Hand-over after the visit to a spray-booth integrator

He builds thermal-spray booths and wants a single-axis positioner turntable to fit into them, under a spray robot. It spins round parts for coating and indexes others from face to face. We expect 60 a year.

**Table and work**
- Table 600 mm across, with DIN 650 slots for the M8 T-nuts his fixtures use. Operators centre work by eye.
- Parts up to 100 kg and 600 mm across, the largest a solid disc, centre of gravity up to 150 mm above the table and up to 10 mm off centre, at full speed. The hoist may set a part down on the rim first.
- 300 rpm, endless, both ways. Full speed in 12 s with the largest part. 80 N m peak at the table.
- Indexing within 1 mm at the rim.
- If power fails, it stops within 10 s, even if the drive to the table has broken.

**Site**
- Work face at most 480 mm above the floor. Apart from hoses and cables, nothing may stand out past the table's rim, where the robot passes.
- At most 160 kg, for his hoist.
- Concrete floor, which may be drilled. It falls up to 5 mm across the spot.
- Fine metal dust, hot overspray and static. No welding current.
- A clean-air hose of 125 mm ends beside the spot. It has no pressure of its own.
- 1 kW drive at 230 V. Amplifier, 24 V supply and safety relay go in his cabinet outside the booth. All connections are on one side and unplug.
- Routine service, and exchange of the drive, with the table and its aligned fixture in place.

We are an ordinary machine builder. We have our own machining, sheet-metal, welding and painting shops, and regular suppliers of castings, forgings, extrusions, mouldings, rubber, gears, printed parts, heat treatment and plating.

## Design

**An off-centre part wants to tip the machine**

The largest part is a 100 kg disc 600 mm across: ½ × 100 × 0.3² = 4.5 kg m². At 10 mm off centre and 300 rpm (31.4 rad/s) it pulls sideways with 100 × 0.01 × 31.4² = 987 N. With the face at 428 mm this acts 578 mm up, so the floor sees 570 N m. Machine and part, 235 kg on feet 326 mm apart, resist with 235 × 9.81 × 0.163 = 376 N m. Standing free it would tip, so it must be bolted down.

A part set on the rim gives 981 N × 0.137 m = 134 N m beyond the feet. The empty machine holds 216 N m, so that case is safe even unbolted.

**Height puts the drive beside the spindle**

Motor and gearbox in line under the spindle are simplest. But table and bearing cartridge take 232 mm, the gearbox 104, the motor 128, and base and floor gap 48. That makes 512 mm before any coupling or brake, against 480 allowed. So the motor stands upside down in a corner of the cabinet, 160 mm from the spindle, and a belt joins them at the bottom.

The cabinet is 384 mm square. Its furthest points, the pad corners and the hose spigot, lie about 275 mm from the axis, inside the 300 mm rim.

**Ratio and torque**

A 1 kW servo gives 2.4 N m at 4,000 rpm, and 300 rpm needs 13.3:1. A belt alone, from a 24-tooth pulley, would need 320 teeth, a wheel of 407 mm radius. A 5:1 planetary gearbox and a 24:64 belt fit.

The table gets 2.4 × 13.3 × 0.91 = 29 N m continuously. Part, table (2.7 kg m²) and reflected rotor make 7.45 kg m². Reaching speed in 12 s takes 19.5 N m, plus about 5 for friction. At 80 N m the HTD 8M belt, 20 mm wide, pulls 80 / 0.0815 = 980 N of its 1,400. The amplifier must limit the motor's peak to 6.6 N m to keep it there.

The motor plate is 25 mm thick, with the gearbox sunk between two cheeks, so that the standing motor does not rock at its own speed. I estimate its rocking mode at 78 Hz against 66.7 Hz of rotation.

**Bearings and dust under an overhanging plate**

A slewing ring of 300 mm would carry the plate, but its seal would run at 4.7 m/s in the dustiest place. Two taper roller bearings on a slim spindle need a seal of only 70 mm, at 1.1 m/s. They sit back to back, 32012 X above and 32009 X below, with cup shoulders 107 mm apart. Unbalance, with a belt load taken as 1.5 kN on the shaft, puts under 5 kN on either. Doubled for weight and preload, that still gives the smaller, rated at about 58 kN, (58 / 10)^(10/3) = 350 million turns, or 19,000 h at full speed. A locknut draws the lower cone against a spacer ground to each cartridge's measured gap.

The plate shelters the shaft. Under it, two grooves mesh with two fixed ribs at 0.5 mm, packed with grease, ahead of a fluoroelastomer lip seal. Spent grease from below runs through two pipes into a cup, away from brake and belt.

**A brake that does not trust the belt**

A brake in the motor would lose the table if the belt broke. A spring-applied brake of 32 N m therefore sits on the spindle. It stops the fullest table in 7.45 × 31.4 / 32 = 7.3 s and takes at most 3.7 kJ of its 20. The servo could turn through it, so its release switch belongs in the amplifier's enable circuit.

**Faceplate**

It is C45, 27 mm thick: an 18 mm T-slot leaves 9 mm below. A 40 mm plate would add 29 kg and take the machine past 160 kg. A part on the rim bends it with 981 N × 0.21 m, about 10 MPa across the flange's width; the 9 mm under the slots alone would see 85 MPa, against a yield of about 305. Eight V-shaped rings help centring by eye.

**A frame that stands without its panels**

A folded sheet box would carry load through the sides that have to come off for service. Instead, angle posts, rails, base and pads of S235 are welded in a jig, and a 10 mm top plate carries the cartridge. Hollow feet let M10 floor bolts drop in from above. At 20 N m each clamps about 10 kN, against a worst pull of 570 / 0.461 − 576 = 660 N. The bolt clamps only the foot, so it does not bend the frame.

**How sixty a year are made**

That number pays for a foundry pattern but not for press dies or moulds. The bearing housing is sand-cast iron. Spindle, flange, caps, brake carrier and feet are turned. The faceplate is flame-cut, stress-relieved, milled and ground. Most plates and sheet pieces start as laser-cut blanks of one thickness; some are folded, and threads, seats and broken edges follow on drill and mill. Louvres are formed one by one on a turret press. Posts, upper rails and motor supports are sawn from stock sections. The grease cup is printed in nylon, since it joins a deep box, a tab and two pipe holes. Gaskets and mats are cut from sheet.

Servo, gearbox, pulleys, belt, brake, bearings, seals, fan and connectors are bought.

**Clean air, cables and static**

A fan on the rear panel draws through the 125 mm hose and blows out at the louvres, which keeps the cabinet above booth pressure. I estimate 40 m³/h and 250 W of losses, a rise of 19 K if the walls shed nothing. Felt mats behind the louvres keep dust out when the fan stands.

Power, encoder and sensor sockets sit low at the rear on a plate fixed to the frame, so the panel comes off without them. A stand leads the cables up clear of the belt. No cable crosses to the table. A conductive-fibre ring leads static from the spindle to the frame, round the bearings.

**Assembly and service**

The frame is welded, tapped and painted, then gets feet, motor supports and leads. The spindle head is built on the bench and lowered in. The drive slides in from the right, where the upper rail is only bolted. Then come belt, faceplate and panels.

With the table in place, the belt drops into the 26 mm under the pulleys, and the drive leaves as it came. The 162 mm pulley drops through a 168 mm wide hand hole in the base. The brake follows. Clear of the spindle's end, 74 mm up, its 64 mm body still has 10 mm to the floor.

**Check against the brief**

- Table 600 mm with slots for M8 nuts: met, four T-slots of 10 mm.
- Work face: met, 428 mm, and 440 with the feet out 12 mm.
- Inside the rim: met, 275 mm of 300.
- Mass: met, about 135 kg estimated.
- 100 kg, 10 mm off centre at 300 rpm: floor bolts and bearings hold by calculation, only when bolted down; the frame's sway at 5 turns a second is to be tested. Standing free I would allow 0.2 kg m, about half of what tips the empty machine.
- Part set on the rim: met, 134 N m of the 216 that tip the empty machine.
- 300 rpm, endless, both ways: met, at the motor's 4,000 rpm.
- Full speed in 12 s: met, 9.8 s at rated torque.
- 80 N m, 1 kW, 230 V: met, 6.6 × 13.3 × 0.91 = 80 N m, from a servo that peaks at 14.
- Stop within 10 s: met, 7.3 s.
- Indexing within 1 mm: to be tested. Gearbox backlash gives 0.2 mm at the rim, and the belt adds 300 / 81.5 = 3.7 times its tooth play, which must stay under 0.2 mm.
- Floor fall of 5 mm: not met everywhere. The feet move 4 mm in and 12 out, but the one under the drive is locked at assembly. Where it stands lowest, the others may need 5 mm in, so it must be locked at least 1 mm further out.
- Dust, hot overspray, cabinet temperature and static: to be tested.
- Connections on one side: met, three sockets and the hose at the rear; amplifier, 24 V supply and safety relay stay in his cabinet.
- Routine service and drive exchange: met. New spindle bearings do need the table off.

The weak spots are my own trades. The load's inertia reaches 29 times that of rotor and gearbox, so the servo needs soft tuning. The motor's rocking mode is only a sixth above its top speed. The gearbox runs at its speed limit. Before release the mode must be measured on the mounted motor, and the gearbox's maker must confirm 4,000 rpm for continuous running.

design.py (build123d, millimetres) builds the pieces and their assembly, and ends with product, the parts list, where each made piece names the folder of its shop programs. Its other words: bodies: what moves as one, the first standing still; joins: how the copies of a body hold; joints: a tree, each at 0 in the pose drawn; flexible: thin and springy; couples: gears, screws, belts and cables; cables: drawn only; order: each copy with the way it comes from, and how far; show: about six seconds of the product at work; in_place: wound, tied or threaded where it sits; carries: the load of its use; yearly: how many are made in a year; spec: the ratings, loads, sizes and flows of such a product; drives: what moves each axis; tools: tool points with their payload; unit: two parts of one bought reducer or screw. Part 1 of 3:

FILE: design.py
"""Single-axis positioner turntable for thermal spraying: servo, 5:1 planetary gearbox, 24:64 toothed belt and a spring brake under a T-slotted faceplate."""
import math

from build123d import *


EDGE_BREAK = 0.5  # the chamfer on cut edges that a hand meets
BREAK_OFF, BREAK_LAP = 1, 0.1  # its cutter's point runs so far off the edge, and its flank so far past the face

# ---- Faceplate
PLATE_D, PLATE_T, PLATE_BORE, PLATE_EDGE = 600, 27, 50, 1
PLATE_ANGLE = 27
SLOT_W, SLOT_DEPTH, TEE_W, TEE_H = 10, 18, 17, 7  # DIN 650 T-slot 10, for M8 nuts
SLOT_COUNT, SLOT_FULL, SLOT_OUT, SLOT_BREAK_END, TEE_END = 4, 90, 32, 36, 100  # radii: full depth, and the ends of run-out, broken edges and undercut
MOUTH_BREAK_L, MOUTH_BREAK_R = 12, 5  # the chamfer across a slot's mouth: straight length, radius of its ends
RING_FIRST, RING_PITCH, RING_COUNT, RING_DEPTH = 58, 30, 8, 0.6  # centring rings, 90 degree vees
OUTER_PCD, OUTER_COUNT, INNER_PCD, DOWEL_PCD, HOLE_ANGLE = 150, 8, 104, 124, 22.5
OUTER_CBORE, INNER_CBORE = (14, 8.3), (11, 6.3)  # diameter, depth
REGISTER_D, REGISTER_H, REGISTER_DEPTH = 80, 5, 5.5  # H7/g6
NOSE_D, NOSE_SUNK, NOSE_HOLE = 49.5, 14, (28, 12)  # the spindle's end in the centre bore; its hole: diameter, depth
DOWEL_D, DOWEL_L, DOWEL_SUNK, DOWEL_POCKET, DOWEL_VENT = 6, 20, 10, 11, 5
DOWEL_TIGHT, DOWEL_FREE = 5.98, 6.2  # reamed where a dowel is pressed in, drilled in the piece that it clocks; screws carry the load

# ---- Cabinet
CABINET, CABINET_H, TOP_T, CORNER_R = 384, 314, 10, 3
PANEL_T, PANEL_GAP, PANEL_BEND_R = 2, 0.5, 1
RETURN_W, RETURN_LIFT, RETURN_RELIEF, SEAM = 15, 3, 4, 1.5  # the plain panels fold round the corners
PLAIN_SCREW_X, LOUVRE_SCREW_X, SCREW_ROWS = 172, 164, (12, 160, 298)  # rows: above the pads
LOUVRE_L, LOUVRE_W, LOUVRE_H, LOUVRE_PITCH, LOUVRE_COUNT, LOUVRE_BANKS = 88, 6.8, 4.4, 10, 6, (54, 244)
LOUVRE_BREAK_L = 84  # so much of a louvre's cut edge is broken
PAD, PAD_T, PAD_PROUD = 60, 12, 3
FOOT_D, FOOT_H, FOOT_EDGE, FOOT_GAP, FOOT_AT, NECK_D, NECK_H = 40, 14, 1.2, 28, 163, 25, 10
FOOT_THREAD, FOOT_NUT, NECK_FLATS, STEM_L, STEM_RELIEF = 20, (27, 6), 22, 44, (17.7, 3)  # M20 x 1.5; the nut: flats, height
ANCHOR_BORE = 11  # an M10 floor bolt goes down through each foot
GAP_UNDER_PLATE = 37

# ---- Frame, gaskets and filters
GASKET_T, GASKET_GAP, SPACER = 3, 2, (6.2, 10)  # a spacer at each screw sets the gap: bore, outside
POST, POST_WALL = 40, 6  # equal angle
BASE_T, RAIL_T, LOWER_RAIL_H = 8, POST_WALL, 20
UPPER_RAIL_H, UPPER_RAIL_T, TOP_BOLT_X = 25, 16, 90  # the top plate is bolted to these bars
SERVICE_SIDE, SERVICE_PLAY = 1, 0.5  # the drive goes in and out by the right side, whose upper rail is only bolted; play at each of its ends
HAND_HOLE_W, HAND_HOLE_RUN, KEY_HOLE = 168, 92, 50  # in the base: under the spindle and on away from the drive; under the small pulley
COVER_T, COVER_LAP, COVER_SCREW_INSET = 2, 16, 10
PLUG_RIM, PLUG_WALL, PLUG_BEAD = 3, 2, (0.6, 3.5)  # bead: height, length
MAT_W, MAT_T, MAT_BELOW, MAT_ABOVE = 107, 10, 32.5, 44  # heights of mat, frame and pocket count from the middle of a louvre bank
MAT_FRAME_T, MAT_FRAME_TOP, MAT_WINDOW = 7, 37, (91, 28.5, 31.5)  # window: width, below, above
POCKET_T, POCKET_R, POCKET_FLANGE, POCKET_PLAY, POCKET_DEPTH, POCKET_TOP = 1, 1, 15, 0.5, 15, 34
POCKET_LIP_W, POCKET_WINDOW = 86, (42, 50, 48)  # window: width, height, pitch
FAN_AT, FAN_SIZE, FAN_T, FAN_FLANGE, FAN_PITCH, FAN_BORE, FAN_HUB, FAN_STRUT = (-70, 215), 120, 38, 5, 105, 116, 54, 4.5
GUARD_T, FAN_MAT_T, FAN_MAT_PRESS, FAN_PLUG, FAN_PLUG_PRESS = 3, 8, 0.6, (9, 14, 5), 0.08
DUCT_D, DUCT_L, DUCT_T, DUCT_FLANGE, DUCT_BEAD = 124, 45, 0.8, 130, (34, 1.5)  # EN 1506 spigot for a hose of 125; its bead: place, height

# ---- Spindle cartridge
FIT, SPIGOT_FIT, CUP_PRESS, FLANGE_PRESS = 0.04, 0.12, 0.04, 0.05  # clearances off the shaft, H7/g6 and H8/e8; the cups' seats are N7; the flange is shrunk on
FLANGE_D, FLANGE_T, SPINDLE_BODY, CENTRE_DEPTH = 180, 14, 52, 9  # a 60 degree centre hole stays in the lower end
UPPER_BEARING, LOWER_BEARING = (60, 95, 23, 17.5, 26, 8.6), (45, 75, 20, 15.5, 23, 7.3)  # ISO 355 32012 X and 32009 X: bore, outside, width, cup's width, rollers, their diameter
ROLLER_LEAN, BEARING_R, BEARING_SPAN = 14.4, 1.5, 107
PRELOAD_T, PRELOAD_PLAY = 4, 0.1  # the spacer is ground to 0.03 under the measured gap: 2 N m of drag with the nut at 100 N m
PRELOAD_STOCK = 0.45  # left on each of its faces for that, since the bearings' widths and press fits widen the gap
UPPER_SEAL, RETAINER_SEAL, LOWER_SEAL = (70, 85, 8), (55, 72, 8), (38, 62, 7)  # DIN 3760
LOCKNUT_D, LOCKNUT_H, LOCKNUT_PITCH, LOCKNUT_FACE, LOCKNUT_SLOT = 65, 10, 1.5, 56, (6, 2.5)  # DIN 981 KM9, M45 x 1.5
TAB_D, TAB_T, TAB_W, TAB_REACH, TAB_SLOT_DEPTH = 69, 1.25, 6, 2.5, 2.8  # DIN 5406 MB9
THREAD_L, THREAD_RELIEF = 13, (42.7, 3)
UPPER_SEAT, LOWER_SEAT = UPPER_BEARING[0] + 0.02, LOWER_BEARING[0] + 0.02  # k6, at its upper limit
PULLEY_SEAT, SPINDLE_KEY = 28, (8, 7, 28, 4, 3.3)  # DIN 6885 A: width, height, length, depth in shaft and in hub
BRAKE_SEAT, BRAKE_KEY, CIRCLIP_T, CIRCLIP_GROOVE = 30, (8, 7, 20, 4, 3.3), 1.5, (28.6, 1.6)  # DIN 471
MAZE_D, MAZE_T, MAZE_H = 130, 6, 19
MAZE_RADII, MAZE_GROOVE, MAZE_DEPTH, MAZE_GAP = (45.5, 55.5), 5, 3.5, 0.5
CAP_D, CAP_H, CAP_SPIGOT, CAP_LIP, CAP_PCD, CAP_COUNT = 170, 10, 6, 2, 150, 6
HOUSING_D, HOUSING_PILOT, PILOT_L, HOUSING_TAPER, HOUSING_FLANGE, HOUSING_FLANGE_T = 104, 130, 12, 20, 230, 12
HOUSING_PCD, HOUSING_COUNT, HOUSING_DOWEL_ANGLE = 205, 4, 210
GREASE_ROOM, HOUSING_BORE, SPIGOT_SEAT = (85, 33), 66, (80, 3)  # diameter, depth
NIPPLE_ANGLE, NIPPLE_OFFSET, GREASE_THREAD = 270, 6, 9  # nipples, pipes and cup face the front panel
LOWER_CAP_H, LOWER_CAP_SPIGOT, LOWER_CAP_PCD, NUT_ROOM = 22, 2.5, 92, 72
CARRIER_H, GUTTER_D, GUTTER_Z, DAM_D, DAM_H = 21, 66, 9, 45, 3.5  # the gutter lies round a dam, under the slinger
SLINGER_D, SLINGER_T, SLINGER_GAP, SLINGER_STRETCH = 56, 3, 1.5, 1
G_QUARTER, G_EIGHTH = 13.157, 9.728  # ISO 228 pipe threads
DRAIN_PIPE, WEEP_PIPE = (G_QUARTER, 9, 60, 10), (G_EIGHTH, 6, 30, 8)  # outside, bore, length, screwed in
DRAIN_Z, WEEP_Z, PIPE_BREAK = 11, 12, 0.8  # above the undersides of cap and carrier: each hole reaches under the floor that it drains, and so far past the wall
CUP_FROM, CUP_SIZE, CUP_RISE, CUP_WALL, CUP_R, CUP_PLAY = 80, (40, 52, 78), 24, 2, 5, 0.8  # the grease cup; rise: its rim above the carrier
CUP_TAB, CUP_TAB_T, CUP_SCREW = 23, 3, (64, -18)
BRAKE_D, BRAKE_L, BRAKE_PCD, BRAKE_BORE, BRAKE_SLEEVE, BRAKE_LINING, BRAKE_HUB = 148, 64, 132, 52, 11, 112, (46, 25)
BRAKE_FLANGE, BRAKE_DISC, BRAKE_PLATE, BRAKE_GAP, BRAKE_ANGLE, BRAKE_PORT = 9, 10, 8, 0.3, 120, (0, 45, 12, BRAKE_D)
DUST_RING, SWITCH_SIZE, SWITCH_ANGLE = (1.5, 3, 33), (22, 8, 14), 40  # ring: thickness, from, to; the release switch sits so far round from the socket

# ---- Drive
DRIVE_ANGLE, GEAR_RATIO = 45, 5
BELT_PITCH, BELT_TEETH, BELT_W, BELT_BACK, BELT_LAND = 8, 86, 20, 1.554, 0.686  # HTD 688-8M-20
BELT_TOOTH = [(0.958, 3.166), (1.765, 2.614), (2.37, 1.558), (2.9, 0)]  # half a tooth: along the belt, depth
LARGE_TEETH, SMALL_TEETH, PULLEY_W, PULLEY_FLANGE_T, PULLEY_FLANGE_H = 64, 24, 28, 2, 3.5  # only the small pulley has flanges
PULLEY_LIFT, PULLEY_HUB, PULLEY_RIM, PULLEY_WEB = 26, 110, 140, 12  # the belt drops off the pulleys and leaves under them, by the front or the left side
LARGE_BUSH, SMALL_BUSH, BUSH_TAPER = (70, 32, 11), (38, 22.3, 6.4), 4  # taper bushes 2012 and 1108: diameter, length, screws
GEARBOX_SQUARE, GEARBOX_L, GEARBOX_PILOT, GEARBOX_PCD, GEARBOX_FLANGE_T, ADAPTER_T = 90, 104, 80, 100, 14, 15
OUTPUT_D, OUTPUT_COLLAR, OUTPUT_SHOULDER, SMALL_KEY = 22, 30, 13, (6, 6, 20, 3.5, 2.8)
HUB_D, HUB_Z, HUB_L, CLAMP_X, CLAMP_Z, CLAMP_SEAT = 46, 66, 26, 16, 81, 5
MOTOR_SQUARE, MOTOR_CORNERS, MOTOR_PILOT, MOTOR_PCD, MOTOR_FLANGE_T, MOTOR_SHAFT, MOTOR_SHAFT_L = 130, 165, 110, 145, 12, 22, 55
STATOR_L, ROTOR_D, ROTOR_L, ENCODER_SQUARE, ENCODER_L = 100, 78, 45, 96, 28
POWER_PORT, ENCODER_PORT = (-15, 71, 17, MOTOR_SQUARE), (7, 113, 12, ENCODER_SQUARE)  # a socket on a side: across, height, thread, the body's width
MOTOR_PLATE_FROM, MOTOR_PLATE_TO, MOTOR_PLATE_W, MOTOR_PLATE_T, MOTOR_PLATE_CORNER = -52, 48, 120, 25, 20
GEARBOX_BED = (GEARBOX_SQUARE + 2, 10)  # sunk in the plate's top: width, depth; the cheeks beside it keep the motor from rocking
EAR_FROM, EAR_TO, EAR_Y, BELT_RELIEF = -66, -13, 88, (124, 5)  # the relief under the plate: width, depth; it leaves 5 over the belt at its upper flange
SUPPORT_Y, SUPPORT_W, SUPPORT_FROM, SUPPORT_TO = 76, 20, -78, -30  # the supports end short of the small pulley's way out
TOE_X, TOE_H, TOE_ROOT_R = -8, 24, 2  # their toes reach on under that way, to a screw beside the gearbox's axis
SUPPORT_SCREWS, SUPPORT_DOWELS, LOCK_SCREW_X, JACK_L, JACK_DROP = (-70, TOE_X), (-59, -49), -50, 45, 10  # drop: under the plate's top
LOCK_BOLT_L, LOCK_BOLT_THREAD, LOCK_WASHER = 50, 26, (10.5, 28, 4)  # ISO 4014 M10, DIN 6340
DRIVE_SHIFT = 32  # drawn so far toward the front, the drive passes between the post and the bearing housing
SLIDE_IN, SLIDE_OUT = 22, 4  # slid in, the belt has 41 of slack; it needs 29 to pass the small pulley's flange and the large one's teeth

# ---- Sensor, earthing and sockets
SENSOR_ANGLE, SENSOR_D, SENSOR_L, SENSOR_GAP, SENSOR_RISE = 180, 12, 50, 1, 27  # rise: above the lower cup
SENSOR_SPOT, SENSOR_FLAT = (22, 1.5), (20, 4)  # the nut's spot face on the housing, and the flat on the spindle: width, depth
EARTH_RING, STUD_AT = (58, 6), (-135, 80)
GLAND_AT, GLAND_SIZE, GLAND_T, GLAND_OPENING, GLAND_SCREWS, GLAND_MARGIN = (-68, 56), (128, 60), 3, (100, 38), (114, 46), 14
POWER_X, ENCODER_X, SENSOR_X, BRAKE_X = 28, -5, -33, 52  # sockets and clips, from the middle of the connector plate
M23_FLANGE, M23_HOLES, M23_TAIL_D, M12_THREAD, SOCKET_TAIL = 28, 22.6, 20, 16, 15
STAND_X, STAND_Y, STAND_W, STAND_H, STAND_FOOT, STAND_T, STAND_R, STAND_SCREWS, CLIP_H = 13, 131, 114, 125, 32, 4, 4, (70, 22), 112
POWER_CABLE, SIGNAL_CABLE, THIN_WIRE, CLIP_WALL, CLIP_LEG_T, CLIP_REACH = 9, 6, 3, 2.3, 1.6, 8.5

PITCH = {3: 0.5, 4: 0.7, 5: 0.8, 6: 1, 8: 1.25, 10: 1.5, 12: 1, 20: 1.5, G_EIGHTH: 0.907, G_QUARTER: 1.337}  # M12 and M20 are the fine threads of sensor and feet
TAP_DRILL = {3: 2.5, 4: 3.3, 5: 4.2, 6: 5, 8: 6.8, 10: 8.5, 12: 11, 20: 18.5, G_EIGHTH: 8.8, G_QUARTER: 11.8}
CLEAR = {4: 4.5, 5: 5.5, 6: 6.6, 8: 9, 10: 11}
M5_CBORE, M6_CBORE = (10, 5.5), (11, 6.5)
BLIND_THREAD = {5: 14, 6: 11, 8: 17, 10: 29}  # thread depth of the blind holes; the drill goes three pitches further
DOWEL_DEPTH = 14

# ---- Worked out
FRAME = CABINET - 2 * (PANEL_T + GASKET_GAP)
RAIL_L, PAD_OFFSET, GASKET_W = FRAME - 2 * POST, (CABINET - PAD) / 2 + PAD_PROUD - FOOT_AT, FRAME - 2 * GASKET_GAP
LOUVRE_PANEL_W = CABINET - 2 * (RETURN_W + SEAM)
Z_BASE = FOOT_GAP + PAD_T
Z_DECK, Z_TOP = Z_BASE + BASE_T, Z_BASE + CABINET_H
Z_SEAT = Z_TOP + TOP_T
Z_CAP, Z_FLANGE = Z_SEAT + HOUSING_FLANGE_T, Z_SEAT + GAP_UNDER_PLATE
Z_MAZE, Z_FACE = Z_FLANGE - FLANGE_T, Z_FLANGE + PLATE_T
Z_UPPER_CUP = Z_MAZE - MAZE_H - UPPER_BEARING[2]
Z_RETAINER, Z_LOWER_CUP = Z_UPPER_CUP - GREASE_ROOM[1] - RETAINER_SEAL[2], Z_UPPER_CUP - BEARING_SPAN
Z_SENSOR = Z_LOWER_CUP + SENSOR_RISE
Z_HOUSING = Z_LOWER_CUP - LOWER_BEARING[2]  # the housing ends with the lower cone, so washer and nut stand free for a hook spanner
Z_TAB, Z_THREAD, Z_LOWER_CAP = Z_HOUSING - TAB_T, Z_HOUSING - THREAD_L, Z_HOUSING - LOWER_CAP_H
Z_CARRIER = Z_LOWER_CAP - CARRIER_H
Z_SLINGER, Z_BRAKE_HUB = Z_CARRIER + GUTTER_Z + DAM_H + SLINGER_GAP, Z_CARRIER - BRAKE_FLANGE
Z_CIRCLIP = Z_BRAKE_HUB - BRAKE_HUB[1]
Z_PULLEY = Z_DECK + PULLEY_LIFT  # lower face of both pulleys, and the end of both shafts
Z_GEARBOX = Z_PULLEY + PULLEY_W + OUTPUT_SHOULDER
BED_Z = MOTOR_PLATE_T - GEARBOX_BED[1]
Z_MOTOR, Z_SUPPORT = Z_GEARBOX + GEARBOX_L, Z_GEARBOX - BED_Z
SUPPORT_H, JACK_Z = Z_SUPPORT - Z_DECK, MOTOR_PLATE_T - JACK_DROP
Z_KEY, Z_BRAKE_KEY = Z_PULLEY + LARGE_BUSH[1] / 2, Z_BRAKE_HUB - BRAKE_HUB[1] / 2
TAB_SLOT = (TAB_W, TAB_W, THREAD_L + TAB_W + 1, TAB_SLOT_DEPTH)
KEYWAYS = [(SPINDLE_KEY, PULLEY_SEAT, Z_KEY), (BRAKE_KEY, BRAKE_SEAT, Z_BRAKE_KEY), (TAB_SLOT, LOWER_BEARING[0], Z_THREAD + THREAD_L / 2)]
R_LARGE, R_SMALL = (teeth * BELT_PITCH / (2 * math.pi) for teeth in (LARGE_TEETH, SMALL_TEETH))
_free = BELT_PITCH * BELT_TEETH - math.pi * (R_LARGE + R_SMALL)
CENTRES = round((_free + math.sqrt(_free**2 - 8 * (R_LARGE - R_SMALL) ** 2)) / 4, 1)
BELT_PHASE = R_LARGE * math.radians(PLATE_ANGLE - DRIVE_ANGLE) % BELT_PITCH

UP, DOWN = (Align.CENTER, Align.CENTER, Align.MIN), (Align.CENTER, Align.CENTER, Align.MAX)
FOOTED = (Align.CENTER, Align.MIN)
FLIP = Rot(180, 0, 0)


def polar(radius, angle):
    return radius * math.cos(math.radians(angle)), radius * math.sin(math.radians(angle))


def circle_of(pcd, count, start=0):
    return [polar(pcd / 2, start + 360 * k / count) for k in range(count)]


def corners_of(width, height, at=(0, 0)):
    return [(at[0] + i * width / 2, at[1] + j * height / 2) for i, j in ((1, 1), (-1, 1), (-1, -1), (1, -1))]


MOUTH_BREAK_AT = PLATE_D / 2 + MOUTH_BREAK_R - EDGE_BREAK - BREAK_LAP
RING_RADII = [RING_FIRST + k * RING_PITCH for k in range(RING_COUNT)]
OUTER_HOLES = circle_of(OUTER_PCD, OUTER_COUNT, HOLE_ANGLE)
INNER_HOLES = circle_of(INNER_PCD, 2, HOLE_ANGLE) + circle_of(INNER_PCD, 2, -HOLE_ANGLE)
PLATE_DOWELS = circle_of(DOWEL_PCD, 2, -HOLE_ANGLE)
CAP_HOLES, HOUSING_HOLES = circle_of(CAP_PCD, CAP_COUNT), circle_of(HOUSING_PCD, HOUSING_COUNT)
HOUSING_DOWEL = polar(HOUSING_PCD / 2, HOUSING_DOWEL_ANGLE)
LOWER_CAP_HOLES, FEET = circle_of(LOWER_CAP_PCD, 4, 45), corners_of(2 * FOOT_AT, 2 * FOOT_AT)
BRAKE_HOLES, CUP_THREAD = circle_of(BRAKE_PCD, 3, BRAKE_ANGLE + 60), tuple((Rot(0, 0, NIPPLE_ANGLE) * Pos(*CUP_SCREW)).position)[:2]
RAIL_SPAN = FRAME - UPPER_RAIL_T
TOP_BOLTS, TOP_DOWELS = corners_of(2 * TOP_BOLT_X, RAIL_SPAN) + corners_of(RAIL_SPAN, 2 * TOP_BOLT_X), [(0, way * RAIL_SPAN / 2) for way in (-1, 1)]
# Grease fills the room on the retainer, rises through the upper bearing and leaves by the labyrinth. The second nipple feeds the lower bearing, which drains through a pipe into the cup.
# What weeps past the lower seal is thrown off by the slinger into the carrier's gutter, and runs through a second pipe into the same cup, outside brake and belt.
GREASE_WAYS = [(Z_RETAINER + RETAINER_SEAL[2] + NIPPLE_OFFSET - Z_SEAT, GREASE_ROOM[0]), (Z_LOWER_CUP + PRELOAD_T + NIPPLE_OFFSET - Z_SEAT, HOUSING_BORE)]  # height on the housing, bore
GEARBOX_HOLES, MOTOR_HOLES, ADAPTER_HOLES = circle_of(GEARBOX_PCD, 4, 45), circle_of(MOTOR_PCD, 4, 45), circle_of(MOTOR_PCD, 4)
FAN_HOLES = corners_of(FAN_PITCH, FAN_PITCH)
PLAIN_HOLES = [(way * PLAIN_SCREW_X, y) for way in (-1, 1) for y in SCREW_ROWS] + [(0, SCREW_ROWS[0])]
LOUVRE_HOLES = [(way * LOUVRE_SCREW_X, y) for way in (-1, 1) for y in SCREW_ROWS] + [(0, SCREW_ROWS[0]), (0, SCREW_ROWS[2])]
LOUVRE_ROWS = [bank + (k - (LOUVRE_COUNT - 1) / 2) * LOUVRE_PITCH for bank in LOUVRE_BANKS for k in range(LOUVRE_COUNT)]
GLAND_WINDOW, GLAND_WINDOW_R = (GLAND_SIZE[0] + 4, GLAND_SIZE[1] + 4), 5
GLAND_TAB = (GLAND_SIZE[0] + 2 * GLAND_MARGIN, GLAND_AT[1] + GLAND_SIZE[1] / 2 + GLAND_MARGIN)
STAND_HOLES = [(way * STAND_SCREWS[0] / 2, STAND_SCREWS[1]) for way in (1, -1)]
CLIPS = [(POWER_X, POWER_CABLE), (ENCODER_X, SIGNAL_CABLE), (SENSOR_X, SIGNAL_CABLE), (BRAKE_X, SIGNAL_CABLE)]
CLIP_HOLES = [x - STAND_X + d / 2 + CLIP_REACH for x, d in CLIPS]
DRIVE = Rot(0, 0, DRIVE_ANGLE) * Pos(CENTRES, 0)  # on the gearbox's axis, x away from the spindle


def on_base(stations):
    """Where places along the two motor supports lie on the base plate."""
    return [tuple((DRIVE * Pos(x, way * SUPPORT_Y)).position)[:2] for way in (1, -1) for x in stations]


BASE_SCREWS, BASE_DOWELS = on_base(SUPPORT_SCREWS), on_base(SUPPORT_DOWELS)
HAND_HOLE = Rot(0, 0, DRIVE_ANGLE) * Pos(-HAND_HOLE_RUN / 2, 0)
COVER_HOLES = corners_of(HAND_HOLE_RUN - 2 * COVER_SCREW_INSET, HAND_HOLE_W + COVER_LAP)
BASE_COVER_HOLES = [tuple((HAND_HOLE * Pos(x, y)).position)[:2] for x, y in COVER_HOLES]
BASE_STAND_HOLES = [(GLAND_AT[0] + STAND_X + x, STAND_Y + y) for x, y in STAND_HOLES]


# ---- Features that many pieces have
def chamfered(points):
    """A closed outline; a third number chamfers that corner."""
    out = []
    for k, (a, b, *size) in enumerate(points):
        for other in (points[k - 1], points[(k + 1) % len(points)]) if size else ():
            far = math.hypot(other[0] - a, other[1] - b)
            out.append((a + (other[0] - a) * size[0] / far, b + (other[1] - b) * size[0] / far))
        if not size:
            out.append((a, b))
    return out


def section(points):
    """The sketch of a turned piece's half section: (radius, height[, chamfer])."""
    with BuildSketch(Plane.XZ) as sketch:
        with BuildLine():
            Polyline(*chamfered(points), close=True)
        make_face()
    return sketch.sketch


def holes(places, d, z=0, depth=None, up=False, cbore=None, lead=0):
    """Holes from the face at z, downward or upward, through unless a depth is given; with a counterbore or a lead-in chamfer."""
    with Locations(*[Pos(x, y, z) * (FLIP if up else Rot()) for x, y in places]):
        Cylinder(d / 2, depth or 50, align=DOWN, mode=Mode.SUBTRACT)
        if cbore:
            Cylinder(cbore[0] / 2, cbore[1], align=DOWN, mode=Mode.SUBTRACT)
        if lead:
            Cone(d / 2, d / 2 + lead, lead, align=DOWN, mode=Mode.SUBTRACT)


def blind_threads(places, d, z=0, up=False):
    holes(places, d, z, BLIND_THREAD[d], up)
    holes(places, TAP_DRILL[d], z, BLIND_THREAD[d] + 3 * PITCH[d], up)


def broken_edges(places, length, off):
    """Chamfers that run out at their ends, on straight edges so far off each place's x axis; the metal lies toward its +z."""
    with BuildPart() as vee:
        with BuildSketch(Plane.XY.offset(-BREAK_LAP)):
            SlotCenterToCenter(length, 2 * (off + EDGE_BREAK + BREAK_LAP))
        extrude(amount=BREAK_LAP + 2 * EDGE_BREAK, taper=45)
    with Locations(*places):
        add(vee.part, mode=Mode.SUBTRACT)


def disc(d, z0, z1, mode=Mode.ADD):
    with Locations((0, 0, z0)):
        Cylinder(d / 2, z1 - z0, align=UP, mode=mode)


def hexagon(across, z0, z1, mode=Mode.ADD):
    with BuildSketch(Plane.XY.offset(z0)) as sketch:
        RegularPolygon(across / 2, 6, major_radius=False)
    extrude(sketch.sketch, amount=z1 - z0, mode=mode)


def radial(angle, radius, z):
    """A place on a round wall, its z pointing outward."""
    return Rot(0, 0, angle) * Location((radius, 0, z), (0, 90, 0))


def key_shape(key, shaft, z, mode, way=1):
    """A round-ended key, or its seat, on the +x (way 1) or -x side of a shaft."""
    with BuildSketch(Plane(origin=(way * (shaft / 2 - key[3]), 0, z), x_dir=(0, 0, 1), z_dir=(way, 0, 0))) as sketch:
        SlotOverall(key[2], key[0])
    extrude(sketch.sketch, amount=key[1], mode=mode)


# ---- Table and spindle
def mouth_apex(width):
    """Where the two chamfers at a slot's mouth meet, drawn on to its middle line."""
    return (PLATE_D - width) / 2 - EDGE_BREAK


def make_faceplate():
    r, bore, register, floor = PLATE_D / 2, PLATE_BORE / 2, REGISTER_D / 2, REGISTER_DEPTH - PLATE_T
    vees = [(ring + side * RING_DEPTH, -RING_DEPTH * (side == 0)) for ring in RING_RADII for side in (-1, 0, 1)]
    with BuildPart() as plate:
        revolve(section([(bore, 0, PLATE_EDGE), *vees, (r, 0, PLATE_EDGE), (r, -PLATE_T, PLATE_EDGE), (register, -PLATE_T, PLATE_EDGE), (register, floor), (bore, floor)]), Axis.Z)
        for k in range(SLOT_COUNT):
            angle = 360 * k / SLOT_COUNT
            slot_floor = Plane.XY.offset(-SLOT_DEPTH).rotated((0, 0, angle))
            with BuildSketch(slot_floor):  # the throat, which runs out toward the bore
                SlotCenterPoint((r, 0), (SLOT_FULL, 0), SLOT_W)
            run_out = Vector(*polar(SLOT_OUT - SLOT_FULL, angle), SLOT_DEPTH)
            extrude(amount=run_out.length + 3, dir=run_out.normalized(), mode=Mode.SUBTRACT)
            with BuildSketch(slot_floor):
                SlotCenterPoint((r, 0), (TEE_END, 0), TEE_W)
            extrude(amount=TEE_H, mode=Mode.SUBTRACT)
            for width, height in ((SLOT_W, SLOT_DEPTH), (TEE_W, TEE_H)):  # the upright edges of the mouth, which lead as the rim turns, are broken
                apex = mouth_apex(width)
                with BuildSketch(slot_floor):
                    Polygon((apex, 0), (apex + width, -width), (apex + width, width), align=None)
                extrude(amount=height, mode=Mode.SUBTRACT)
            mouth = Rot(0, 0, angle) * Location((MOUTH_BREAK_AT, 0, -SLOT_DEPTH), (0, 0, 90))
            broken_edges([mouth * FLIP, mouth * Pos(0, 0, TEE_H)], MOUTH_BREAK_L, MOUTH_BREAK_AT - r)  # so are the ends of its floor and lips
            broken_edges([Rot(0, 0, angle) * Pos(r, 0) * FLIP], 2 * (r - SLOT_BREAK_END), SLOT_W / 2)  # and the throat's long edges
        for places, screw, (cbore, depth) in ((OUTER_HOLES, 8, OUTER_CBORE), (INNER_HOLES, 6, INNER_CBORE)):
            holes(places, CLEAR[screw])
            holes(places, cbore, depth=depth, lead=EDGE_BREAK)
        holes(PLATE_DOWELS, DOWEL_VENT, lead=EDGE_BREAK)
        holes(PLATE_DOWELS, DOWEL_FREE, -PLATE_T, DOWEL_POCKET, up=True, lead=0.5)  # its step shuts the dowel in
    return plate.part


def make_spindle():  # z = 0 is the flange's upper face
    seat, hub, land, screw, lower, body, track, upper = (d / 2 for d in (PULLEY_SEAT, BRAKE_SEAT, LOWER_SEAL[0], LOWER_BEARING[0], LOWER_SEAT, SPINDLE_BODY, RETAINER_SEAL[0], UPPER_SEAT))
    groove, relief, register, nose, hole = (d / 2 for d in (CIRCLIP_GROOVE[0], THREAD_RELIEF[0], REGISTER_D - FIT, NOSE_D, NOSE_HOLE[0]))
    step, journal, shoulder, head, top = Z_PULLEY + LARGE_BUSH[1], Z_HOUSING + THREAD_RELIEF[1], Z_LOWER_CUP + PRELOAD_T, Z_FLANGE + REGISTER_H, Z_FACE - NOSE_SUNK
    outline = [(0, Z_PULLEY + CENTRE_DEPTH), (CENTRE_DEPTH * math.tan(math.radians(30)), Z_PULLEY), (seat, Z_PULLEY, 1), (seat, step), (hub, step, 0.5), (hub, Z_CIRCLIP - CIRCLIP_GROOVE[1]), (groove, Z_CIRCLIP - CIRCLIP_GROOVE[1]), (groove, Z_CIRCLIP), (hub, Z_CIRCLIP),
               (hub, Z_BRAKE_HUB), (land - 1, Z_BRAKE_HUB), (land, Z_BRAKE_HUB + 3), (land, Z_THREAD), (screw, Z_THREAD, 1.2), (screw, Z_HOUSING), (relief, Z_HOUSING), (relief, journal),
               (lower - 0.6, journal), (lower, journal + 2), (lower, shoulder), (body, shoulder, 0.5), (body, Z_RETAINER - 7), (track, Z_RETAINER - 3), (track, Z_UPPER_CUP - 7), (upper, Z_UPPER_CUP - 1),
               (upper, Z_FLANGE), (register, Z_FLANGE, 0.5), (register, head, 1), (nose, head), (nose, top, 1), (hole, top, 0.5), (hole, top - NOSE_HOLE[1]), (0, top - NOSE_HOLE[1])]
    with BuildPart() as spindle:
        revolve(section([(r, z - Z_FLANGE, *size) for r, z, *size in outline]), Axis.Z)
        for key, shaft, z in KEYWAYS:
            key_shape(key, shaft, z - Z_FLANGE, Mode.SUBTRACT)
        with Locations((body, 0, Z_SENSOR - Z_FLANGE)):  # the home sensor sees this flat once a turn
            Box(2 * SENSOR_FLAT[1], SPINDLE_BODY, SENSOR_FLAT[0], mode=Mode.SUBTRACT)
    return spindle.part


def make_spindle_flange():  # shrunk on under the spindle's head; its hub is the upper seal's track and stands on the upper cone
    bore, track, maze, end = (UPPER_SEAT - FLANGE_PRESS) / 2, UPPER_SEAL[0] / 2, -FLANGE_T - MAZE_T, -FLANGE_T - MAZE_H
    grooves = [(r + side * MAZE_GROOVE / 2, maze + deep * MAZE_DEPTH) for r in MAZE_RADII[::-1] for side, deep in ((1, 0), (1, 1), (-1, 1), (-1, 0))]
    with BuildPart() as flange:
        revolve(section([(bore, 0, 1.2), (FLANGE_D / 2, 0, 1), (FLANGE_D / 2, -FLANGE_T, 1), (MAZE_D / 2, -FLANGE_T), (MAZE_D / 2, maze, 0.5), *grooves,
                         (track, maze), (track, end + 2), (track - 0.8, end), (bore, end, 0.5)]), Axis.Z)
        fillet(flange.edges().filter_by(GeomType.CIRCLE).filter_by_position(Axis.Z, maze + 1, maze + MAZE_DEPTH + 1), 0.5)  # the grooves' roots
        holes(OUTER_HOLES, 8, depth=FLANGE_T)
        blind_threads(INNER_HOLES, 6)
        holes(PLATE_DOWELS, DOWEL_TIGHT, depth=DOWEL_SUNK, lead=0.5)
    return flange.part


def make_preload_spacer():  # the locknut draws the lower cone hard against it
    bore = (LOWER_SEAT + PRELOAD_PLAY) / 2
    with BuildPart() as spacer:
        revolve(section([(bore, 0), (SPINDLE_BODY / 2, 0), (SPINDLE_BODY / 2, PRELOAD_T, 0.3), (bore, PRELOAD_T, 0.6)]), Axis.Z)
    return spacer.part


CAP_WEB = Z_MAZE - MAZE_T - MAZE_GAP - Z_CAP


def make_labyrinth_cap():
    spigot, seal, lip, rim = (UPPER_BEARING[1] - SPIGOT_FIT) / 2, UPPER_SEAL[1] / 2, UPPER_SEAL[0] / 2 + 1, MAZE_D / 2 + MAZE_GAP
    ribs = [(r + side * (MAZE_GROOVE / 2 - MAZE_GAP), CAP_WEB + high * MAZE_DEPTH) for r in MAZE_RADII for side, high in ((-1, 0), (-1, 1), (1, 1), (1, 0))]
    with BuildPart() as cap:
        revolve(section([(lip, CAP_WEB), *ribs, (rim, CAP_WEB), (rim, CAP_H, 0.5), (CAP_D / 2, CAP_H, 1), (CAP_D / 2, 0, 0.5), (spigot, 0), (spigot, -CAP_SPIGOT, 0.8),
                         (seal, -CAP_SPIGOT, 0.6), (seal, CAP_WEB - CAP_LIP), (lip, CAP_WEB - CAP_LIP)]), Axis.Z)
        holes(CAP_HOLES, 5, up=True)
    return cap.part


def pipe_hole(pipe, outside, inside, z):
    """A tapped hole toward the front, from a round wall into the room within."""
    core, depth = TAP_DRILL[pipe[0]], (outside - inside) / 2 + PIPE_BREAK
    with Locations(radial(NIPPLE_ANGLE, outside / 2, z)):
        Cylinder(pipe[0] / 2, pipe[3] + 2 * PITCH[pipe[0]], align=DOWN, mode=Mode.SUBTRACT)
        Cylinder(core / 2, depth, align=DOWN, mode=Mode.SUBTRACT)
        with Locations((0, 0, -depth)):  # the drill's point
            Cone(0, core / 2, 0.3 * core, align=DOWN, mode=Mode.SUBTRACT)


def make_lower_cap():  # bedded on sealant; shuts the locknut in, and carries the lower seal and the drain pipe
    spigot, seal, lip, pilot = (SPIGOT_SEAT[0] - SPIGOT_FIT) / 2, LOWER_SEAL[1] / 2, LOWER_SEAL[0] / 2 + 1, (GUTTER_D - SPIGOT_FIT) / 2
    floor, top = LOWER_SEAL[2], LOWER_CAP_H + LOWER_CAP_SPIGOT
    with BuildPart() as cap:
        revolve(section([(lip, -LOWER_CAP_SPIGOT), (pilot, -LOWER_CAP_SPIGOT, 0.6), (pilot, 0), (HOUSING_D / 2, 0, 0.5), (HOUSING_D / 2, LOWER_CAP_H, 0.5), (spigot, LOWER_CAP_H), (spigot, top, 0.6),
                         (NUT_ROOM / 2, top, 0.5), (NUT_ROOM / 2, floor), (seal, floor, 0.8), (seal, 0), (lip, 0)]), Axis.Z)
        holes(LOWER_CAP_HOLES, CLEAR[5], up=True)
        pipe_hole(DRAIN_PIPE, HOUSING_D, NUT_ROOM, DRAIN_Z)
    return cap.part


def make_slinger():  # rubber, stretched onto the spindle between the lower seal and the dam
    with BuildPart() as ring:
        disc(SLINGER_D, 0, SLINGER_T)
        holes([(0, 0)], LOWER_SEAL[0] - SLINGER_STRETCH, up=True)
    return ring.part


def make_brake_carrier():  # its gutter and dam keep oil from the earthing ring and the brake, which it carries
    ring, lip, dam, gutter, crest = EARTH_RING[0] / 2, LOWER_SEAL[0] / 2 + 1, DAM_D / 2, GUTTER_D / 2, GUTTER_Z + DAM_H
    with BuildPart() as carrier:
        revolve(section([(ring, 0, 0.6), (BRAKE_D / 2, 0, 1), (BRAKE_D / 2, CARRIER_H, 1), (gutter, CARRIER_H, 0.5), (gutter, GUTTER_Z), (dam, GUTTER_Z), (dam, crest), (lip, crest),
                         (lip, EARTH_RING[1]), (ring, EARTH_RING[1])]), Axis.Z)
        holes(LOWER_CAP_HOLES, CLEAR[5], up=True, cbore=M5_CBORE)
        holes(BRAKE_HOLES, 6, up=True)
        holes([CUP_THREAD], 5, up=True)
        pipe_hole(WEEP_PIPE, BRAKE_D, GUTTER_D, WEEP_Z)
    return carrier.part


def make_grease_cup():  # slides over both pipes and is screwed to the carrier's top, z = 0; x points away from the spindle
    (deep, wide, high), floor = CUP_SIZE, CUP_RISE - CUP_SIZE[2]
    with BuildPart() as cup:
        with BuildSketch(Plane.XY.offset(floor)):
            with Locations((CUP_FROM + deep / 2, 0)):
                RectangleRounded(deep, wide, CUP_R)
        extrude(amount=high)
        with BuildSketch():
            with Locations((CUP_FROM + CUP_R, 0)):
                Rectangle(CUP_TAB + CUP_R, wide, align=(Align.MAX, Align.CENTER))
            fillet(vertices().group_by(Axis.X)[0], CUP_R)
        extrude(amount=CUP_TAB_T)
        with BuildSketch(Plane.XY.offset(floor + CUP_WALL)):
            with Locations((CUP_FROM + deep / 2, 0)):
                RectangleRounded(deep - 2 * CUP_WALL, wide - 2 * CUP_WALL, CUP_R - CUP_WALL)
        extrude(amount=high, mode=Mode.SUBTRACT)
        holes([CUP_SCREW], CLEAR[5], up=True)
        for pipe, z in ((DRAIN_PIPE, DRAIN_Z), (WEEP_PIPE, WEEP_Z - CARRIER_H)):
            with Locations(radial(0, CUP_FROM, z)):
                Cylinder((round(pipe[0], 1) + CUP_PLAY) / 2, CUP_WALL, align=UP, mode=Mode.SUBTRACT)
    return cup.part


def make_bearing_housing():  # z = 0 is the underside of its flange
    body, pilot, upper, lower = HOUSING_D / 2, (HOUSING_PILOT - SPIGOT_FIT) / 2, (UPPER_BEARING[1] - CUP_PRESS) / 2, (LOWER_BEARING[1] - CUP_PRESS) / 2
    room, seal, bore, spigot = (d / 2 for d in (GREASE_ROOM[0], RETAINER_SEAL[1], HOUSING_BORE, SPIGOT_SEAT[0]))
    end, upper_cup, retainer, lower_cup = (z - Z_SEAT for z in (Z_HOUSING, Z_UPPER_CUP, Z_RETAINER, Z_LOWER_CUP))
    with BuildPart() as housing:
        revolve(section([(body, end, 1), (body, -PILOT_L - HOUSING_TAPER), (pilot, -PILOT_L), (pilot, 0), (HOUSING_FLANGE / 2, 0, 1), (HOUSING_FLANGE / 2, HOUSING_FLANGE_T, 1), (upper, HOUSING_FLANGE_T, 1),
                         (upper, upper_cup), (room, upper_cup), (room, upper_cup - GREASE_ROOM[1]), (seal, upper_cup - GREASE_ROOM[1], 0.8), (seal, retainer), (bore, retainer),
                         (bore, lower_cup), (lower, lower_cup), (lower, end + SPIGOT_SEAT[1], 0.8), (spigot, end + SPIGOT_SEAT[1]), (spigot, end, 0.5)]), Axis.Z)
        holes(HOUSING_HOLES, CLEAR[10], up=True)
        holes([HOUSING_DOWEL], DOWEL_FREE, HOUSING_FLANGE_T, lead=0.5)
        holes(CAP_HOLES, CLEAR[5], up=True, cbore=M5_CBORE)
        blind_threads(LOWER_CAP_HOLES, 5, end, up=True)
        for z, inside in GREASE_WAYS:
            with Locations(radial(NIPPLE_ANGLE, body, z)):
                Cylinder(6 / 2, GREASE_THREAD, align=DOWN, mode=Mode.SUBTRACT)
                Cylinder(TAP_DRILL[6] / 2, body - inside / 2 + 2, align=DOWN, mode=Mode.SUBTRACT)
        with Locations(radial(SENSOR_ANGLE, body, Z_SENSOR - Z_SEAT)):
            Cylinder(SENSOR_SPOT[0] / 2, SENSOR_SPOT[1], align=DOWN, mode=Mode.SUBTRACT)
            Cylinder(SENSOR_D / 2, body - bore + 2, align=DOWN, mode=Mode.SUBTRACT)
    return housing.part


# ---- Welded frame and its top plate. Rails, gaskets and panels: x along the side, y up from the pads, z into the cabinet
def make_top_plate():  # bedded on non-setting sealant; its holes lie under the faceplate
    with BuildPart() as plate:
        with BuildSketch():
            RectangleRounded(CABINET, CABINET, CORNER_R)
        extrude(amount=TOP_T)
        chamfer(plate.edges().filter_by(Plane.XY), EDGE_BREAK)
        holes(TOP_BOLTS, CLEAR[8], TOP_T)
        holes(TOP_DOWELS, DOWEL_FREE, up=True, lead=0.5)
        holes([(0, 0)], HOUSING_PILOT, TOP_T, lead=1)
        holes(HOUSING_HOLES, 10, TOP_T)
        holes([HOUSING_DOWEL], DOWEL_TIGHT, TOP_T, lead=0.5)
    return plate.part


def base_outline():
    with BuildSketch() as outline:
        Rectangle(FRAME - 2 * RAIL_T, FRAME - 2 * RAIL_T)
        chamfer(vertices(), POST_WALL)  # clear of the angles' roots
        with Locations(HAND_HOLE):  # the large pulley and the brake drop through it off the spindle, and come up again beside it
            SlotCenterToCenter(HAND_HOLE_RUN, HAND_HOLE_W, mode=Mode.SUBTRACT)
    return outline.face()


def make_base_plate():
    with BuildPart() as plate:
        extrude(base_outline(), amount=BASE_T)
        chamfer(plate.edges().filter_by(Plane.XY), EDGE_BREAK)
        holes(FEET, FOOT_THREAD, up=True)  # tapped through pad and plate as one
        holes([polar(CENTRES, DRIVE_ANGLE)], KEY_HOLE, up=True, lead=EDGE_BREAK)  # a straight key reaches the small bush's screws
        holes(BASE_SCREWS, CLEAR[8], up=True)
        holes(BASE_DOWELS, DOWEL_FREE, up=True, lead=0.5)
        holes(BASE_STAND_HOLES + BASE_COVER_HOLES, 5, up=True, lead=EDGE_BREAK)
        holes([STUD_AT], 6, up=True)
    return plate.part


def make_hand_hole_cover():  # lies on the deck, and slides out under the large pulley
    with BuildPart() as cover:
        with BuildSketch():
            SlotCenterToCenter(HAND_HOLE_RUN, HAND_HOLE_W + 2 * COVER_LAP)
        extrude(amount=COVER_T)
        holes(COVER_HOLES, CLEAR[5], up=True)
    return cover.part


def make_corner_pad():
    with BuildPart() as pad:
        with BuildSketch():
            with Locations((PAD_OFFSET, PAD_OFFSET)):
                RectangleRounded(PAD, PAD, CORNER_R)
        extrude(amount=PAD_T)
        holes([(0, 0)], FOOT_THREAD, up=True)
    return pad.part


def post_holes(hand):
    """The panels' threads in a post, whose outer corner is the z axis: the place on the outer face, and the way in."""
    first, second = (FRAME / 2 - x for x in (LOUVRE_SCREW_X, PLAIN_SCREW_X)[::hand])
    return [spot for z in SCREW_ROWS for spot in (((0, first, z), (1, 0, 0)), ((second, 0, z), (0, 1, 0)))]


def post(hand):
    with BuildPart() as angle:
        with BuildSketch():
            Polygon((0, 0), (POST, 0), (POST, POST_WALL), (POST_WALL, POST_WALL), (POST_WALL, POST), (0, POST), align=None)
        extrude(amount=CABINET_H)
        with Locations(*[Plane(origin=at, z_dir=way) for at, way in post_holes(hand)]):
            Cylinder(6 / 2, POST_WALL, align=UP, mode=Mode.SUBTRACT)
    return angle.part


def make_right_post():
    return post(1)


def make_left_post():
    return post(-1)


def make_lower_rail():
    with BuildPart() as bar:
        with BuildSketch():
            Rectangle(RAIL_L, LOWER_RAIL_H, align=FOOTED)
        extrude(amount=RAIL_T)
        holes([(0, SCREW_ROWS[0])], 6, up=True)
    return bar.part


UPPER_RAIL_Y = CABINET_H - UPPER_RAIL_H


def top_rail(dowel, length=RAIL_L):
    """Two threads for the top plate, and between them its dowel or a panel's thread."""
    with BuildPart() as bar:
        with BuildSketch():
            Rectangle(length, UPPER_RAIL_H, align=FOOTED)
        extrude(amount=UPPER_RAIL_T)
        with Locations(Location((0, UPPER_RAIL_H, UPPER_RAIL_T / 2), (-90, 0, 0))):
            holes([(way * TOP_BOLT_X, 0) for way in (1, -1)], 8)
            if dowel:
                holes([(0, 0)], DOWEL_TIGHT, lead=0.5)
        if not dowel:
            holes([(0, SCREW_ROWS[2] - UPPER_RAIL_Y)], 6, up=True)
    return bar.part


def make_upper_rail():
    return top_rail(dowel=False)


def make_service_rail():  # hangs on its two bolts under the top plate
    return top_rail(dowel=False, length=RAIL_L - 2 * SERVICE_PLAY)


def make_plain_rail():
    return top_rail(dowel=True)


def make_connector_rail():
    with BuildPart() as bar:
        with BuildSketch():
            Rectangle(RAIL_L, LOWER_RAIL_H, align=FOOTED)
            with Locations((GLAND_AT[0], 0)):
                Rectangle(*GLAND_TAB, align=FOOTED)
            with Locations(GLAND_AT):
                RectangleRounded(*GLAND_OPENING, 5, mode=Mode.SUBTRACT)
        extrude(amount=RAIL_T)
        holes([(0, SCREW_ROWS[0])], 6, up=True)
        holes(corners_of(*GLAND_SCREWS, GLAND_AT), 5, up=True)
    return bar.part


def make_foot():  # a floor bolt bears on the stem's end and clamps the foot alone, so it doesn't bend the frame
    neck, relief, bore = FOOT_H + NECK_H, STEM_RELIEF[0] / 2, ANCHOR_BORE / 2
    with BuildPart() as foot:
        revolve(section([(bore, 0), (FOOT_D / 2, 0, FOOT_EDGE), (FOOT_D / 2, FOOT_H, FOOT_EDGE), (NECK_D / 2, FOOT_H), (NECK_D / 2, neck, 0.5), (relief, neck), (relief, neck + STEM_RELIEF[1]),
                         (FOOT_THREAD / 2, neck + STEM_RELIEF[1]), (FOOT_THREAD / 2, neck + STEM_L, 1.2), (bore, neck + STEM_L)]), Axis.Z)
        with Locations(*[(0, way * (NECK_FLATS / 2 + 2), FOOT_H) for way in (1, -1)]):  # spanner flats
            Box(NECK_D, 4, NECK_H, align=UP, mode=Mode.SUBTRACT)
    return foot.part

# ---- Panels
def plain_panel(window):
    half, bend = CABINET / 2, PANEL_BEND_R + PANEL_T
    with BuildPart() as panel:
        with BuildSketch(Plane.XZ.offset(-PANEL_GAP)) as pan:
            Polygon((-half, RETURN_W), (-half, 0), (half, 0), (half, RETURN_W), (half - PANEL_T, RETURN_W), (half - PANEL_T, PANEL_T), (PANEL_T - half, PANEL_T), (PANEL_T - half, RETURN_W), align=None)
            fillet(pan.vertices().group_by(Axis.Y)[1], PANEL_BEND_R)
            fillet(pan.vertices().group_by(Axis.Y)[0], bend)
            chamfer(pan.vertices().group_by(Axis.Y)[-1], EDGE_BREAK)
        extrude(amount=CABINET_H - 2 * PANEL_GAP, dir=(0, 1, 0))
        with BuildSketch(Plane.YZ) as broken:  # the face's upper and lower edges
            with Locations((CABINET_H / 2, 0)):
                Rectangle(CABINET_H - 2 * PANEL_GAP, RETURN_W, align=FOOTED)
            chamfer(broken.vertices().group_by(Axis.Y)[0], EDGE_BREAK)
        extrude(amount=half, both=True, mode=Mode.INTERSECT)
        with Locations((half, PANEL_GAP), (-half, PANEL_GAP)):  # the returns end above the pads
            Box(2 * RETURN_RELIEF, 2 * RETURN_LIFT, 3 * RETURN_W, mode=Mode.SUBTRACT)
        holes(PLAIN_HOLES, CLEAR[6], up=True)
        if window:
            with BuildSketch():
                with Locations(GLAND_AT):
                    RectangleRounded(*GLAND_WINDOW, GLAND_WINDOW_R)
            extrude(amount=PANEL_T, mode=Mode.SUBTRACT)
            chamfer(panel.edges(Select.LAST).group_by(Axis.Z)[0], EDGE_BREAK)
            holes([FAN_AT], FAN_BORE, up=True)
            holes(corners_of(FAN_PITCH, FAN_PITCH, FAN_AT), CLEAR[4], up=True)
    return panel.part


def make_front_panel():
    return plain_panel(window=False)


def make_rear_panel():
    return plain_panel(window=True)


def make_louvre_panel():
    with BuildPart() as hood:  # cut along its upper edge and pressed inward
        with BuildSketch(Plane.YZ):
            Polygon((-LOUVRE_W / 2, 0), (LOUVRE_W / 2, 0), (LOUVRE_W / 2, LOUVRE_H), align=None)
        extrude(amount=LOUVRE_L / 2, both=True)
        with BuildSketch(Plane.XZ):
            Trapezoid(LOUVRE_L, LOUVRE_H, 45, align=FOOTED)
        extrude(amount=LOUVRE_W, both=True, mode=Mode.INTERSECT)
    with BuildPart() as panel:
        with BuildSketch():
            with Locations((0, PANEL_GAP)):
                Rectangle(LOUVRE_PANEL_W, CABINET_H - 2 * PANEL_GAP, align=FOOTED)
        extrude(amount=PANEL_T)
        chamfer(panel.edges().group_by(Axis.Z)[0], EDGE_BREAK)
        holes(LOUVRE_HOLES, CLEAR[6], up=True)
        with Locations(*[(0, y, PANEL_T) for y in LOUVRE_ROWS]):
            add(hood.part)
        with Locations(*[(0, y, 0) for y in LOUVRE_ROWS]):
            add(hood.part, mode=Mode.SUBTRACT)
        broken_edges([(0, y + LOUVRE_W / 2 - BREAK_OFF) for y in LOUVRE_ROWS], LOUVRE_BREAK_L, BREAK_OFF)  # each louvre's cut edge, on the outer face
    return panel.part


def gasket(width, screws, gland=False):
    """Self-adhesive foam at its free thickness; the panel squeezes it by a third and then bears on the spacers."""
    with BuildPart() as foam:
        with BuildSketch():
            with Locations((0, PANEL_GAP)):
                Rectangle(width, CABINET_H - 2 * PANEL_GAP, align=FOOTED)
            with Locations((0, LOWER_RAIL_H)):
                Rectangle(RAIL_L, UPPER_RAIL_Y - LOWER_RAIL_H, align=FOOTED, mode=Mode.SUBTRACT)
            if gland:
                with Locations((GLAND_AT[0], PANEL_GAP)):
                    Rectangle(GLAND_TAB[0], GLAND_TAB[1] - PANEL_GAP, align=FOOTED)
                with Locations(GLAND_AT):
                    RectangleRounded(*GLAND_WINDOW, GLAND_WINDOW_R, mode=Mode.SUBTRACT)
        extrude(amount=GASKET_T)
        holes(screws, SPACER[1] + 0.4, up=True)
    return foam.part


def make_front_gasket():
    return gasket(GASKET_W, PLAIN_HOLES)


def make_rear_gasket():
    return gasket(GASKET_W, PLAIN_HOLES, gland=True)


def make_side_gasket():
    return gasket(LOUVRE_PANEL_W, LOUVRE_HOLES)


def make_filter_pocket():  # open at the top, where the mat slides in
    inside, t, bend = MAT_W / 2 + POCKET_PLAY, POCKET_T, POCKET_R + POCKET_T
    out, deep, back, low = inside + POCKET_FLANGE, POCKET_DEPTH, POCKET_DEPTH + POCKET_T, -MAT_BELOW
    with BuildPart() as pocket:
        with BuildSketch(Plane.XZ.offset(-low - POCKET_R - 2)) as hat:
            Polygon((0, deep), (inside, deep), (inside, 0), (out, 0), (out, t), (inside + t, t), (inside + t, back), (0, back), align=None)
            fillet([v for v in hat.vertices() if (round(v.X, 3), round(v.Y, 3)) in ((inside, deep), (inside + t, t))], POCKET_R)
            fillet([v for v in hat.vertices() if (round(v.X, 3), round(v.Y, 3)) in ((inside, 0), (inside + t, back))], bend)
            mirror(about=Plane.YZ)
        extrude(amount=POCKET_TOP - low - POCKET_R - 2, dir=(0, 1, 0))
        with BuildSketch(Plane.YZ) as lip:  # the mat stands on it
            Polygon((low - t, t), (low, t), (low, deep), (low + 4, deep), (low + 4, back), (low - t, back), align=None)
            fillet([v for v in lip.vertices() if (round(v.X, 3), round(v.Y, 3)) == (low, deep)], POCKET_R)
            fillet([v for v in lip.vertices() if (round(v.X, 3), round(v.Y, 3)) == (low - t, back)], bend)
        extrude(amount=POCKET_LIP_W / 2, both=True)
        with BuildSketch(Plane.XY.offset(deep)):
            with GridLocations(POCKET_WINDOW[2], 1, 2, 1):
                RectangleRounded(*POCKET_WINDOW[:2], 3)
        extrude(amount=t, mode=Mode.SUBTRACT)
    return pocket.part


def make_filter_mat():  # clear of the hoods, and proud of its pocket for the fingers
    with BuildPart() as mat:
        with BuildSketch():
            with Locations((0, -MAT_BELOW)):
                Rectangle(MAT_W, MAT_BELOW + MAT_ABOVE, align=FOOTED)
        extrude(amount=MAT_T)
    return mat.part


def make_mat_frame():  # foam at its free thickness, all round a bank of hoods; the mat squeezes it by 2
    with BuildPart() as frame:
        with BuildSketch():
            with Locations((0, -MAT_BELOW)):
                Rectangle(MAT_W, MAT_BELOW + MAT_FRAME_TOP, align=FOOTED)
            with Locations((0, -MAT_WINDOW[1])):
                Rectangle(MAT_WINDOW[0], MAT_WINDOW[1] + MAT_WINDOW[2], align=FOOTED, mode=Mode.SUBTRACT)
        extrude(amount=MAT_FRAME_T)
    return frame.part


# ---- Motor mount
EAR_ROOT, CHEEK_TO = SUPPORT_Y - SUPPORT_W / 2, MOTOR_PLATE_TO - MOTOR_PLATE_CORNER
MOTOR_PLATE_HALF = [(MOTOR_PLATE_FROM, EAR_ROOT + EAR_FROM - MOTOR_PLATE_FROM), (EAR_FROM, EAR_ROOT), (EAR_FROM, EAR_Y), (EAR_TO, EAR_Y), (EAR_TO, MOTOR_PLATE_W / 2),
                    (CHEEK_TO, MOTOR_PLATE_W / 2), (MOTOR_PLATE_TO, MOTOR_PLATE_W / 2 - MOTOR_PLATE_CORNER)]
MOTOR_PLATE_OUTLINE = [(x, way * y) for way in (-1, 1) for x, y in MOTOR_PLATE_HALF[::-way]]
MOTOR_SLOTS = [(LOCK_SCREW_X + (SLIDE_IN - SLIDE_OUT) / 2, way * SUPPORT_Y) for way in (1, -1)]
JACK_THREADS, JACK_WALL = [(EAR_TO, way * SUPPORT_Y, JACK_Z) for way in (1, -1)], EAR_TO - LOCK_SCREW_X - SLIDE_IN - CLEAR[10] / 2


def make_motor_plate():  # a jack screw in each ear bears on the plain shank of the bolt in its slot, and so draws the plate outward
    with BuildPart() as plate:
        with BuildSketch():
            Polygon(*MOTOR_PLATE_OUTLINE, align=None)
            with Locations(*MOTOR_SLOTS):
                SlotCenterToCenter(SLIDE_IN + SLIDE_OUT, CLEAR[10], mode=Mode.SUBTRACT)
        extrude(amount=MOTOR_PLATE_T)
        Box(2 * MOTOR_PLATE_W, *BELT_RELIEF, align=UP, mode=Mode.SUBTRACT)
        with BuildSketch(Plane.XY.offset(BED_Z)):  # the gearbox's bed, and the ends of its cheeks
            Rectangle(2 * MOTOR_PLATE_W, GEARBOX_BED[0])
            with Locations((CHEEK_TO, 0)):
                Rectangle(MOTOR_PLATE_CORNER, MOTOR_PLATE_W, align=(Align.MIN, Align.CENTER))
        extrude(amount=GEARBOX_BED[1], mode=Mode.SUBTRACT)
        holes([(0, 0)], GEARBOX_PILOT, BED_Z, lead=1)
        holes(GEARBOX_HOLES, CLEAR[6], BELT_RELIEF[1], up=True, cbore=M6_CBORE)
        with Locations(*[Location(place, (0, 90, 0)) for place in JACK_THREADS]):
            Cylinder(6 / 2, JACK_WALL + 2, align=DOWN, mode=Mode.SUBTRACT)
    return plate.part


def make_motor_support():
    with BuildPart() as support:
        with Locations(((SUPPORT_FROM + SUPPORT_TO) / 2, 0)):
            Box(SUPPORT_TO - SUPPORT_FROM, SUPPORT_W, SUPPORT_H, align=UP)
        with BuildSketch():
            SlotCenterPoint((SUPPORT_TO, 0), (TOE_X, 0), SUPPORT_W)
        extrude(amount=TOE_H)
        fillet(support.edges().filter_by(Axis.Y).filter_by_position(Axis.Z, TOE_H - 1, TOE_H + 1), TOE_ROOT_R)
        blind_threads([(LOCK_SCREW_X, 0)], 10, SUPPORT_H)
        blind_threads([(x, 0) for x in SUPPORT_SCREWS], 8, up=True)
        holes([(x, 0) for x in SUPPORT_DOWELS], DOWEL_TIGHT, depth=DOWEL_DEPTH, up=True, lead=0.5)
    return support.part


# ---- Small sheet pieces
def make_cable_stand():
    t = STAND_T
    with BuildPart() as stand:
        with BuildSketch(Plane.YZ) as angle:
            Polygon((0, 0), (STAND_FOOT, 0), (STAND_FOOT, t), (t, t), (t, STAND_H), (0, STAND_H), align=None)
            fillet(angle.vertices().sort_by_distance((t, t, 0))[0], STAND_R)
            fillet(angle.vertices().sort_by_distance((0, 0, 0))[0], STAND_R + t)
        extrude(amount=STAND_W / 2, both=True)
        holes(STAND_HOLES, CLEAR[5], up=True)
        with Locations(*[Location((x, 0, CLIP_H), (-90, 0, 0)) for x in CLIP_HOLES]):
            Cylinder(4 / 2, t, align=UP, mode=Mode.SUBTRACT)
    return stand.part


def make_connector_plate():
    with BuildPart() as plate:
        with BuildSketch():
            RectangleRounded(*GLAND_SIZE, CORNER_R)
        extrude(amount=GLAND_T)
        holes(corners_of(*GLAND_SCREWS), CLEAR[5], up=True)
        holes([(POWER_X, 0)], M23_TAIL_D + 0.4, up=True)
        holes(corners_of(M23_HOLES, M23_HOLES, (POWER_X, 0)), 3, up=True)
        holes([(ENCODER_X, 0), (SENSOR_X, 0)], M12_THREAD + 0.3, up=True)
    return plate.part


# ---- Bought: bearings, seals and locknut
def raceways(bearing):
    """Height of the cones' apex, its distance to a roller's middle, and the roller's half angle."""
    bore, outside, width, _, _, roller = bearing
    lean = math.radians(ROLLER_LEAN)
    reach = ((bore + outside) / 4 + 0.5) / math.sin(lean)
    return 0.47 * width - reach * math.cos(lean), reach, math.atan(roller / 2 / reach)


def make_bearing_cup(bearing):
    (apex, _, half), width = raceways(bearing), bearing[3]
    slope = math.tan(math.radians(ROLLER_LEAN) + half)
    with BuildPart() as cup:
        disc(bearing[1], 0, width)
        fillet(cup.edges().filter_by(GeomType.CIRCLE).sort_by(Axis.Z)[0], BEARING_R)
        Cone(0.04 - apex * slope, 0.04 + (width - apex) * slope, width, align=UP, mode=Mode.SUBTRACT)
    return cup.part
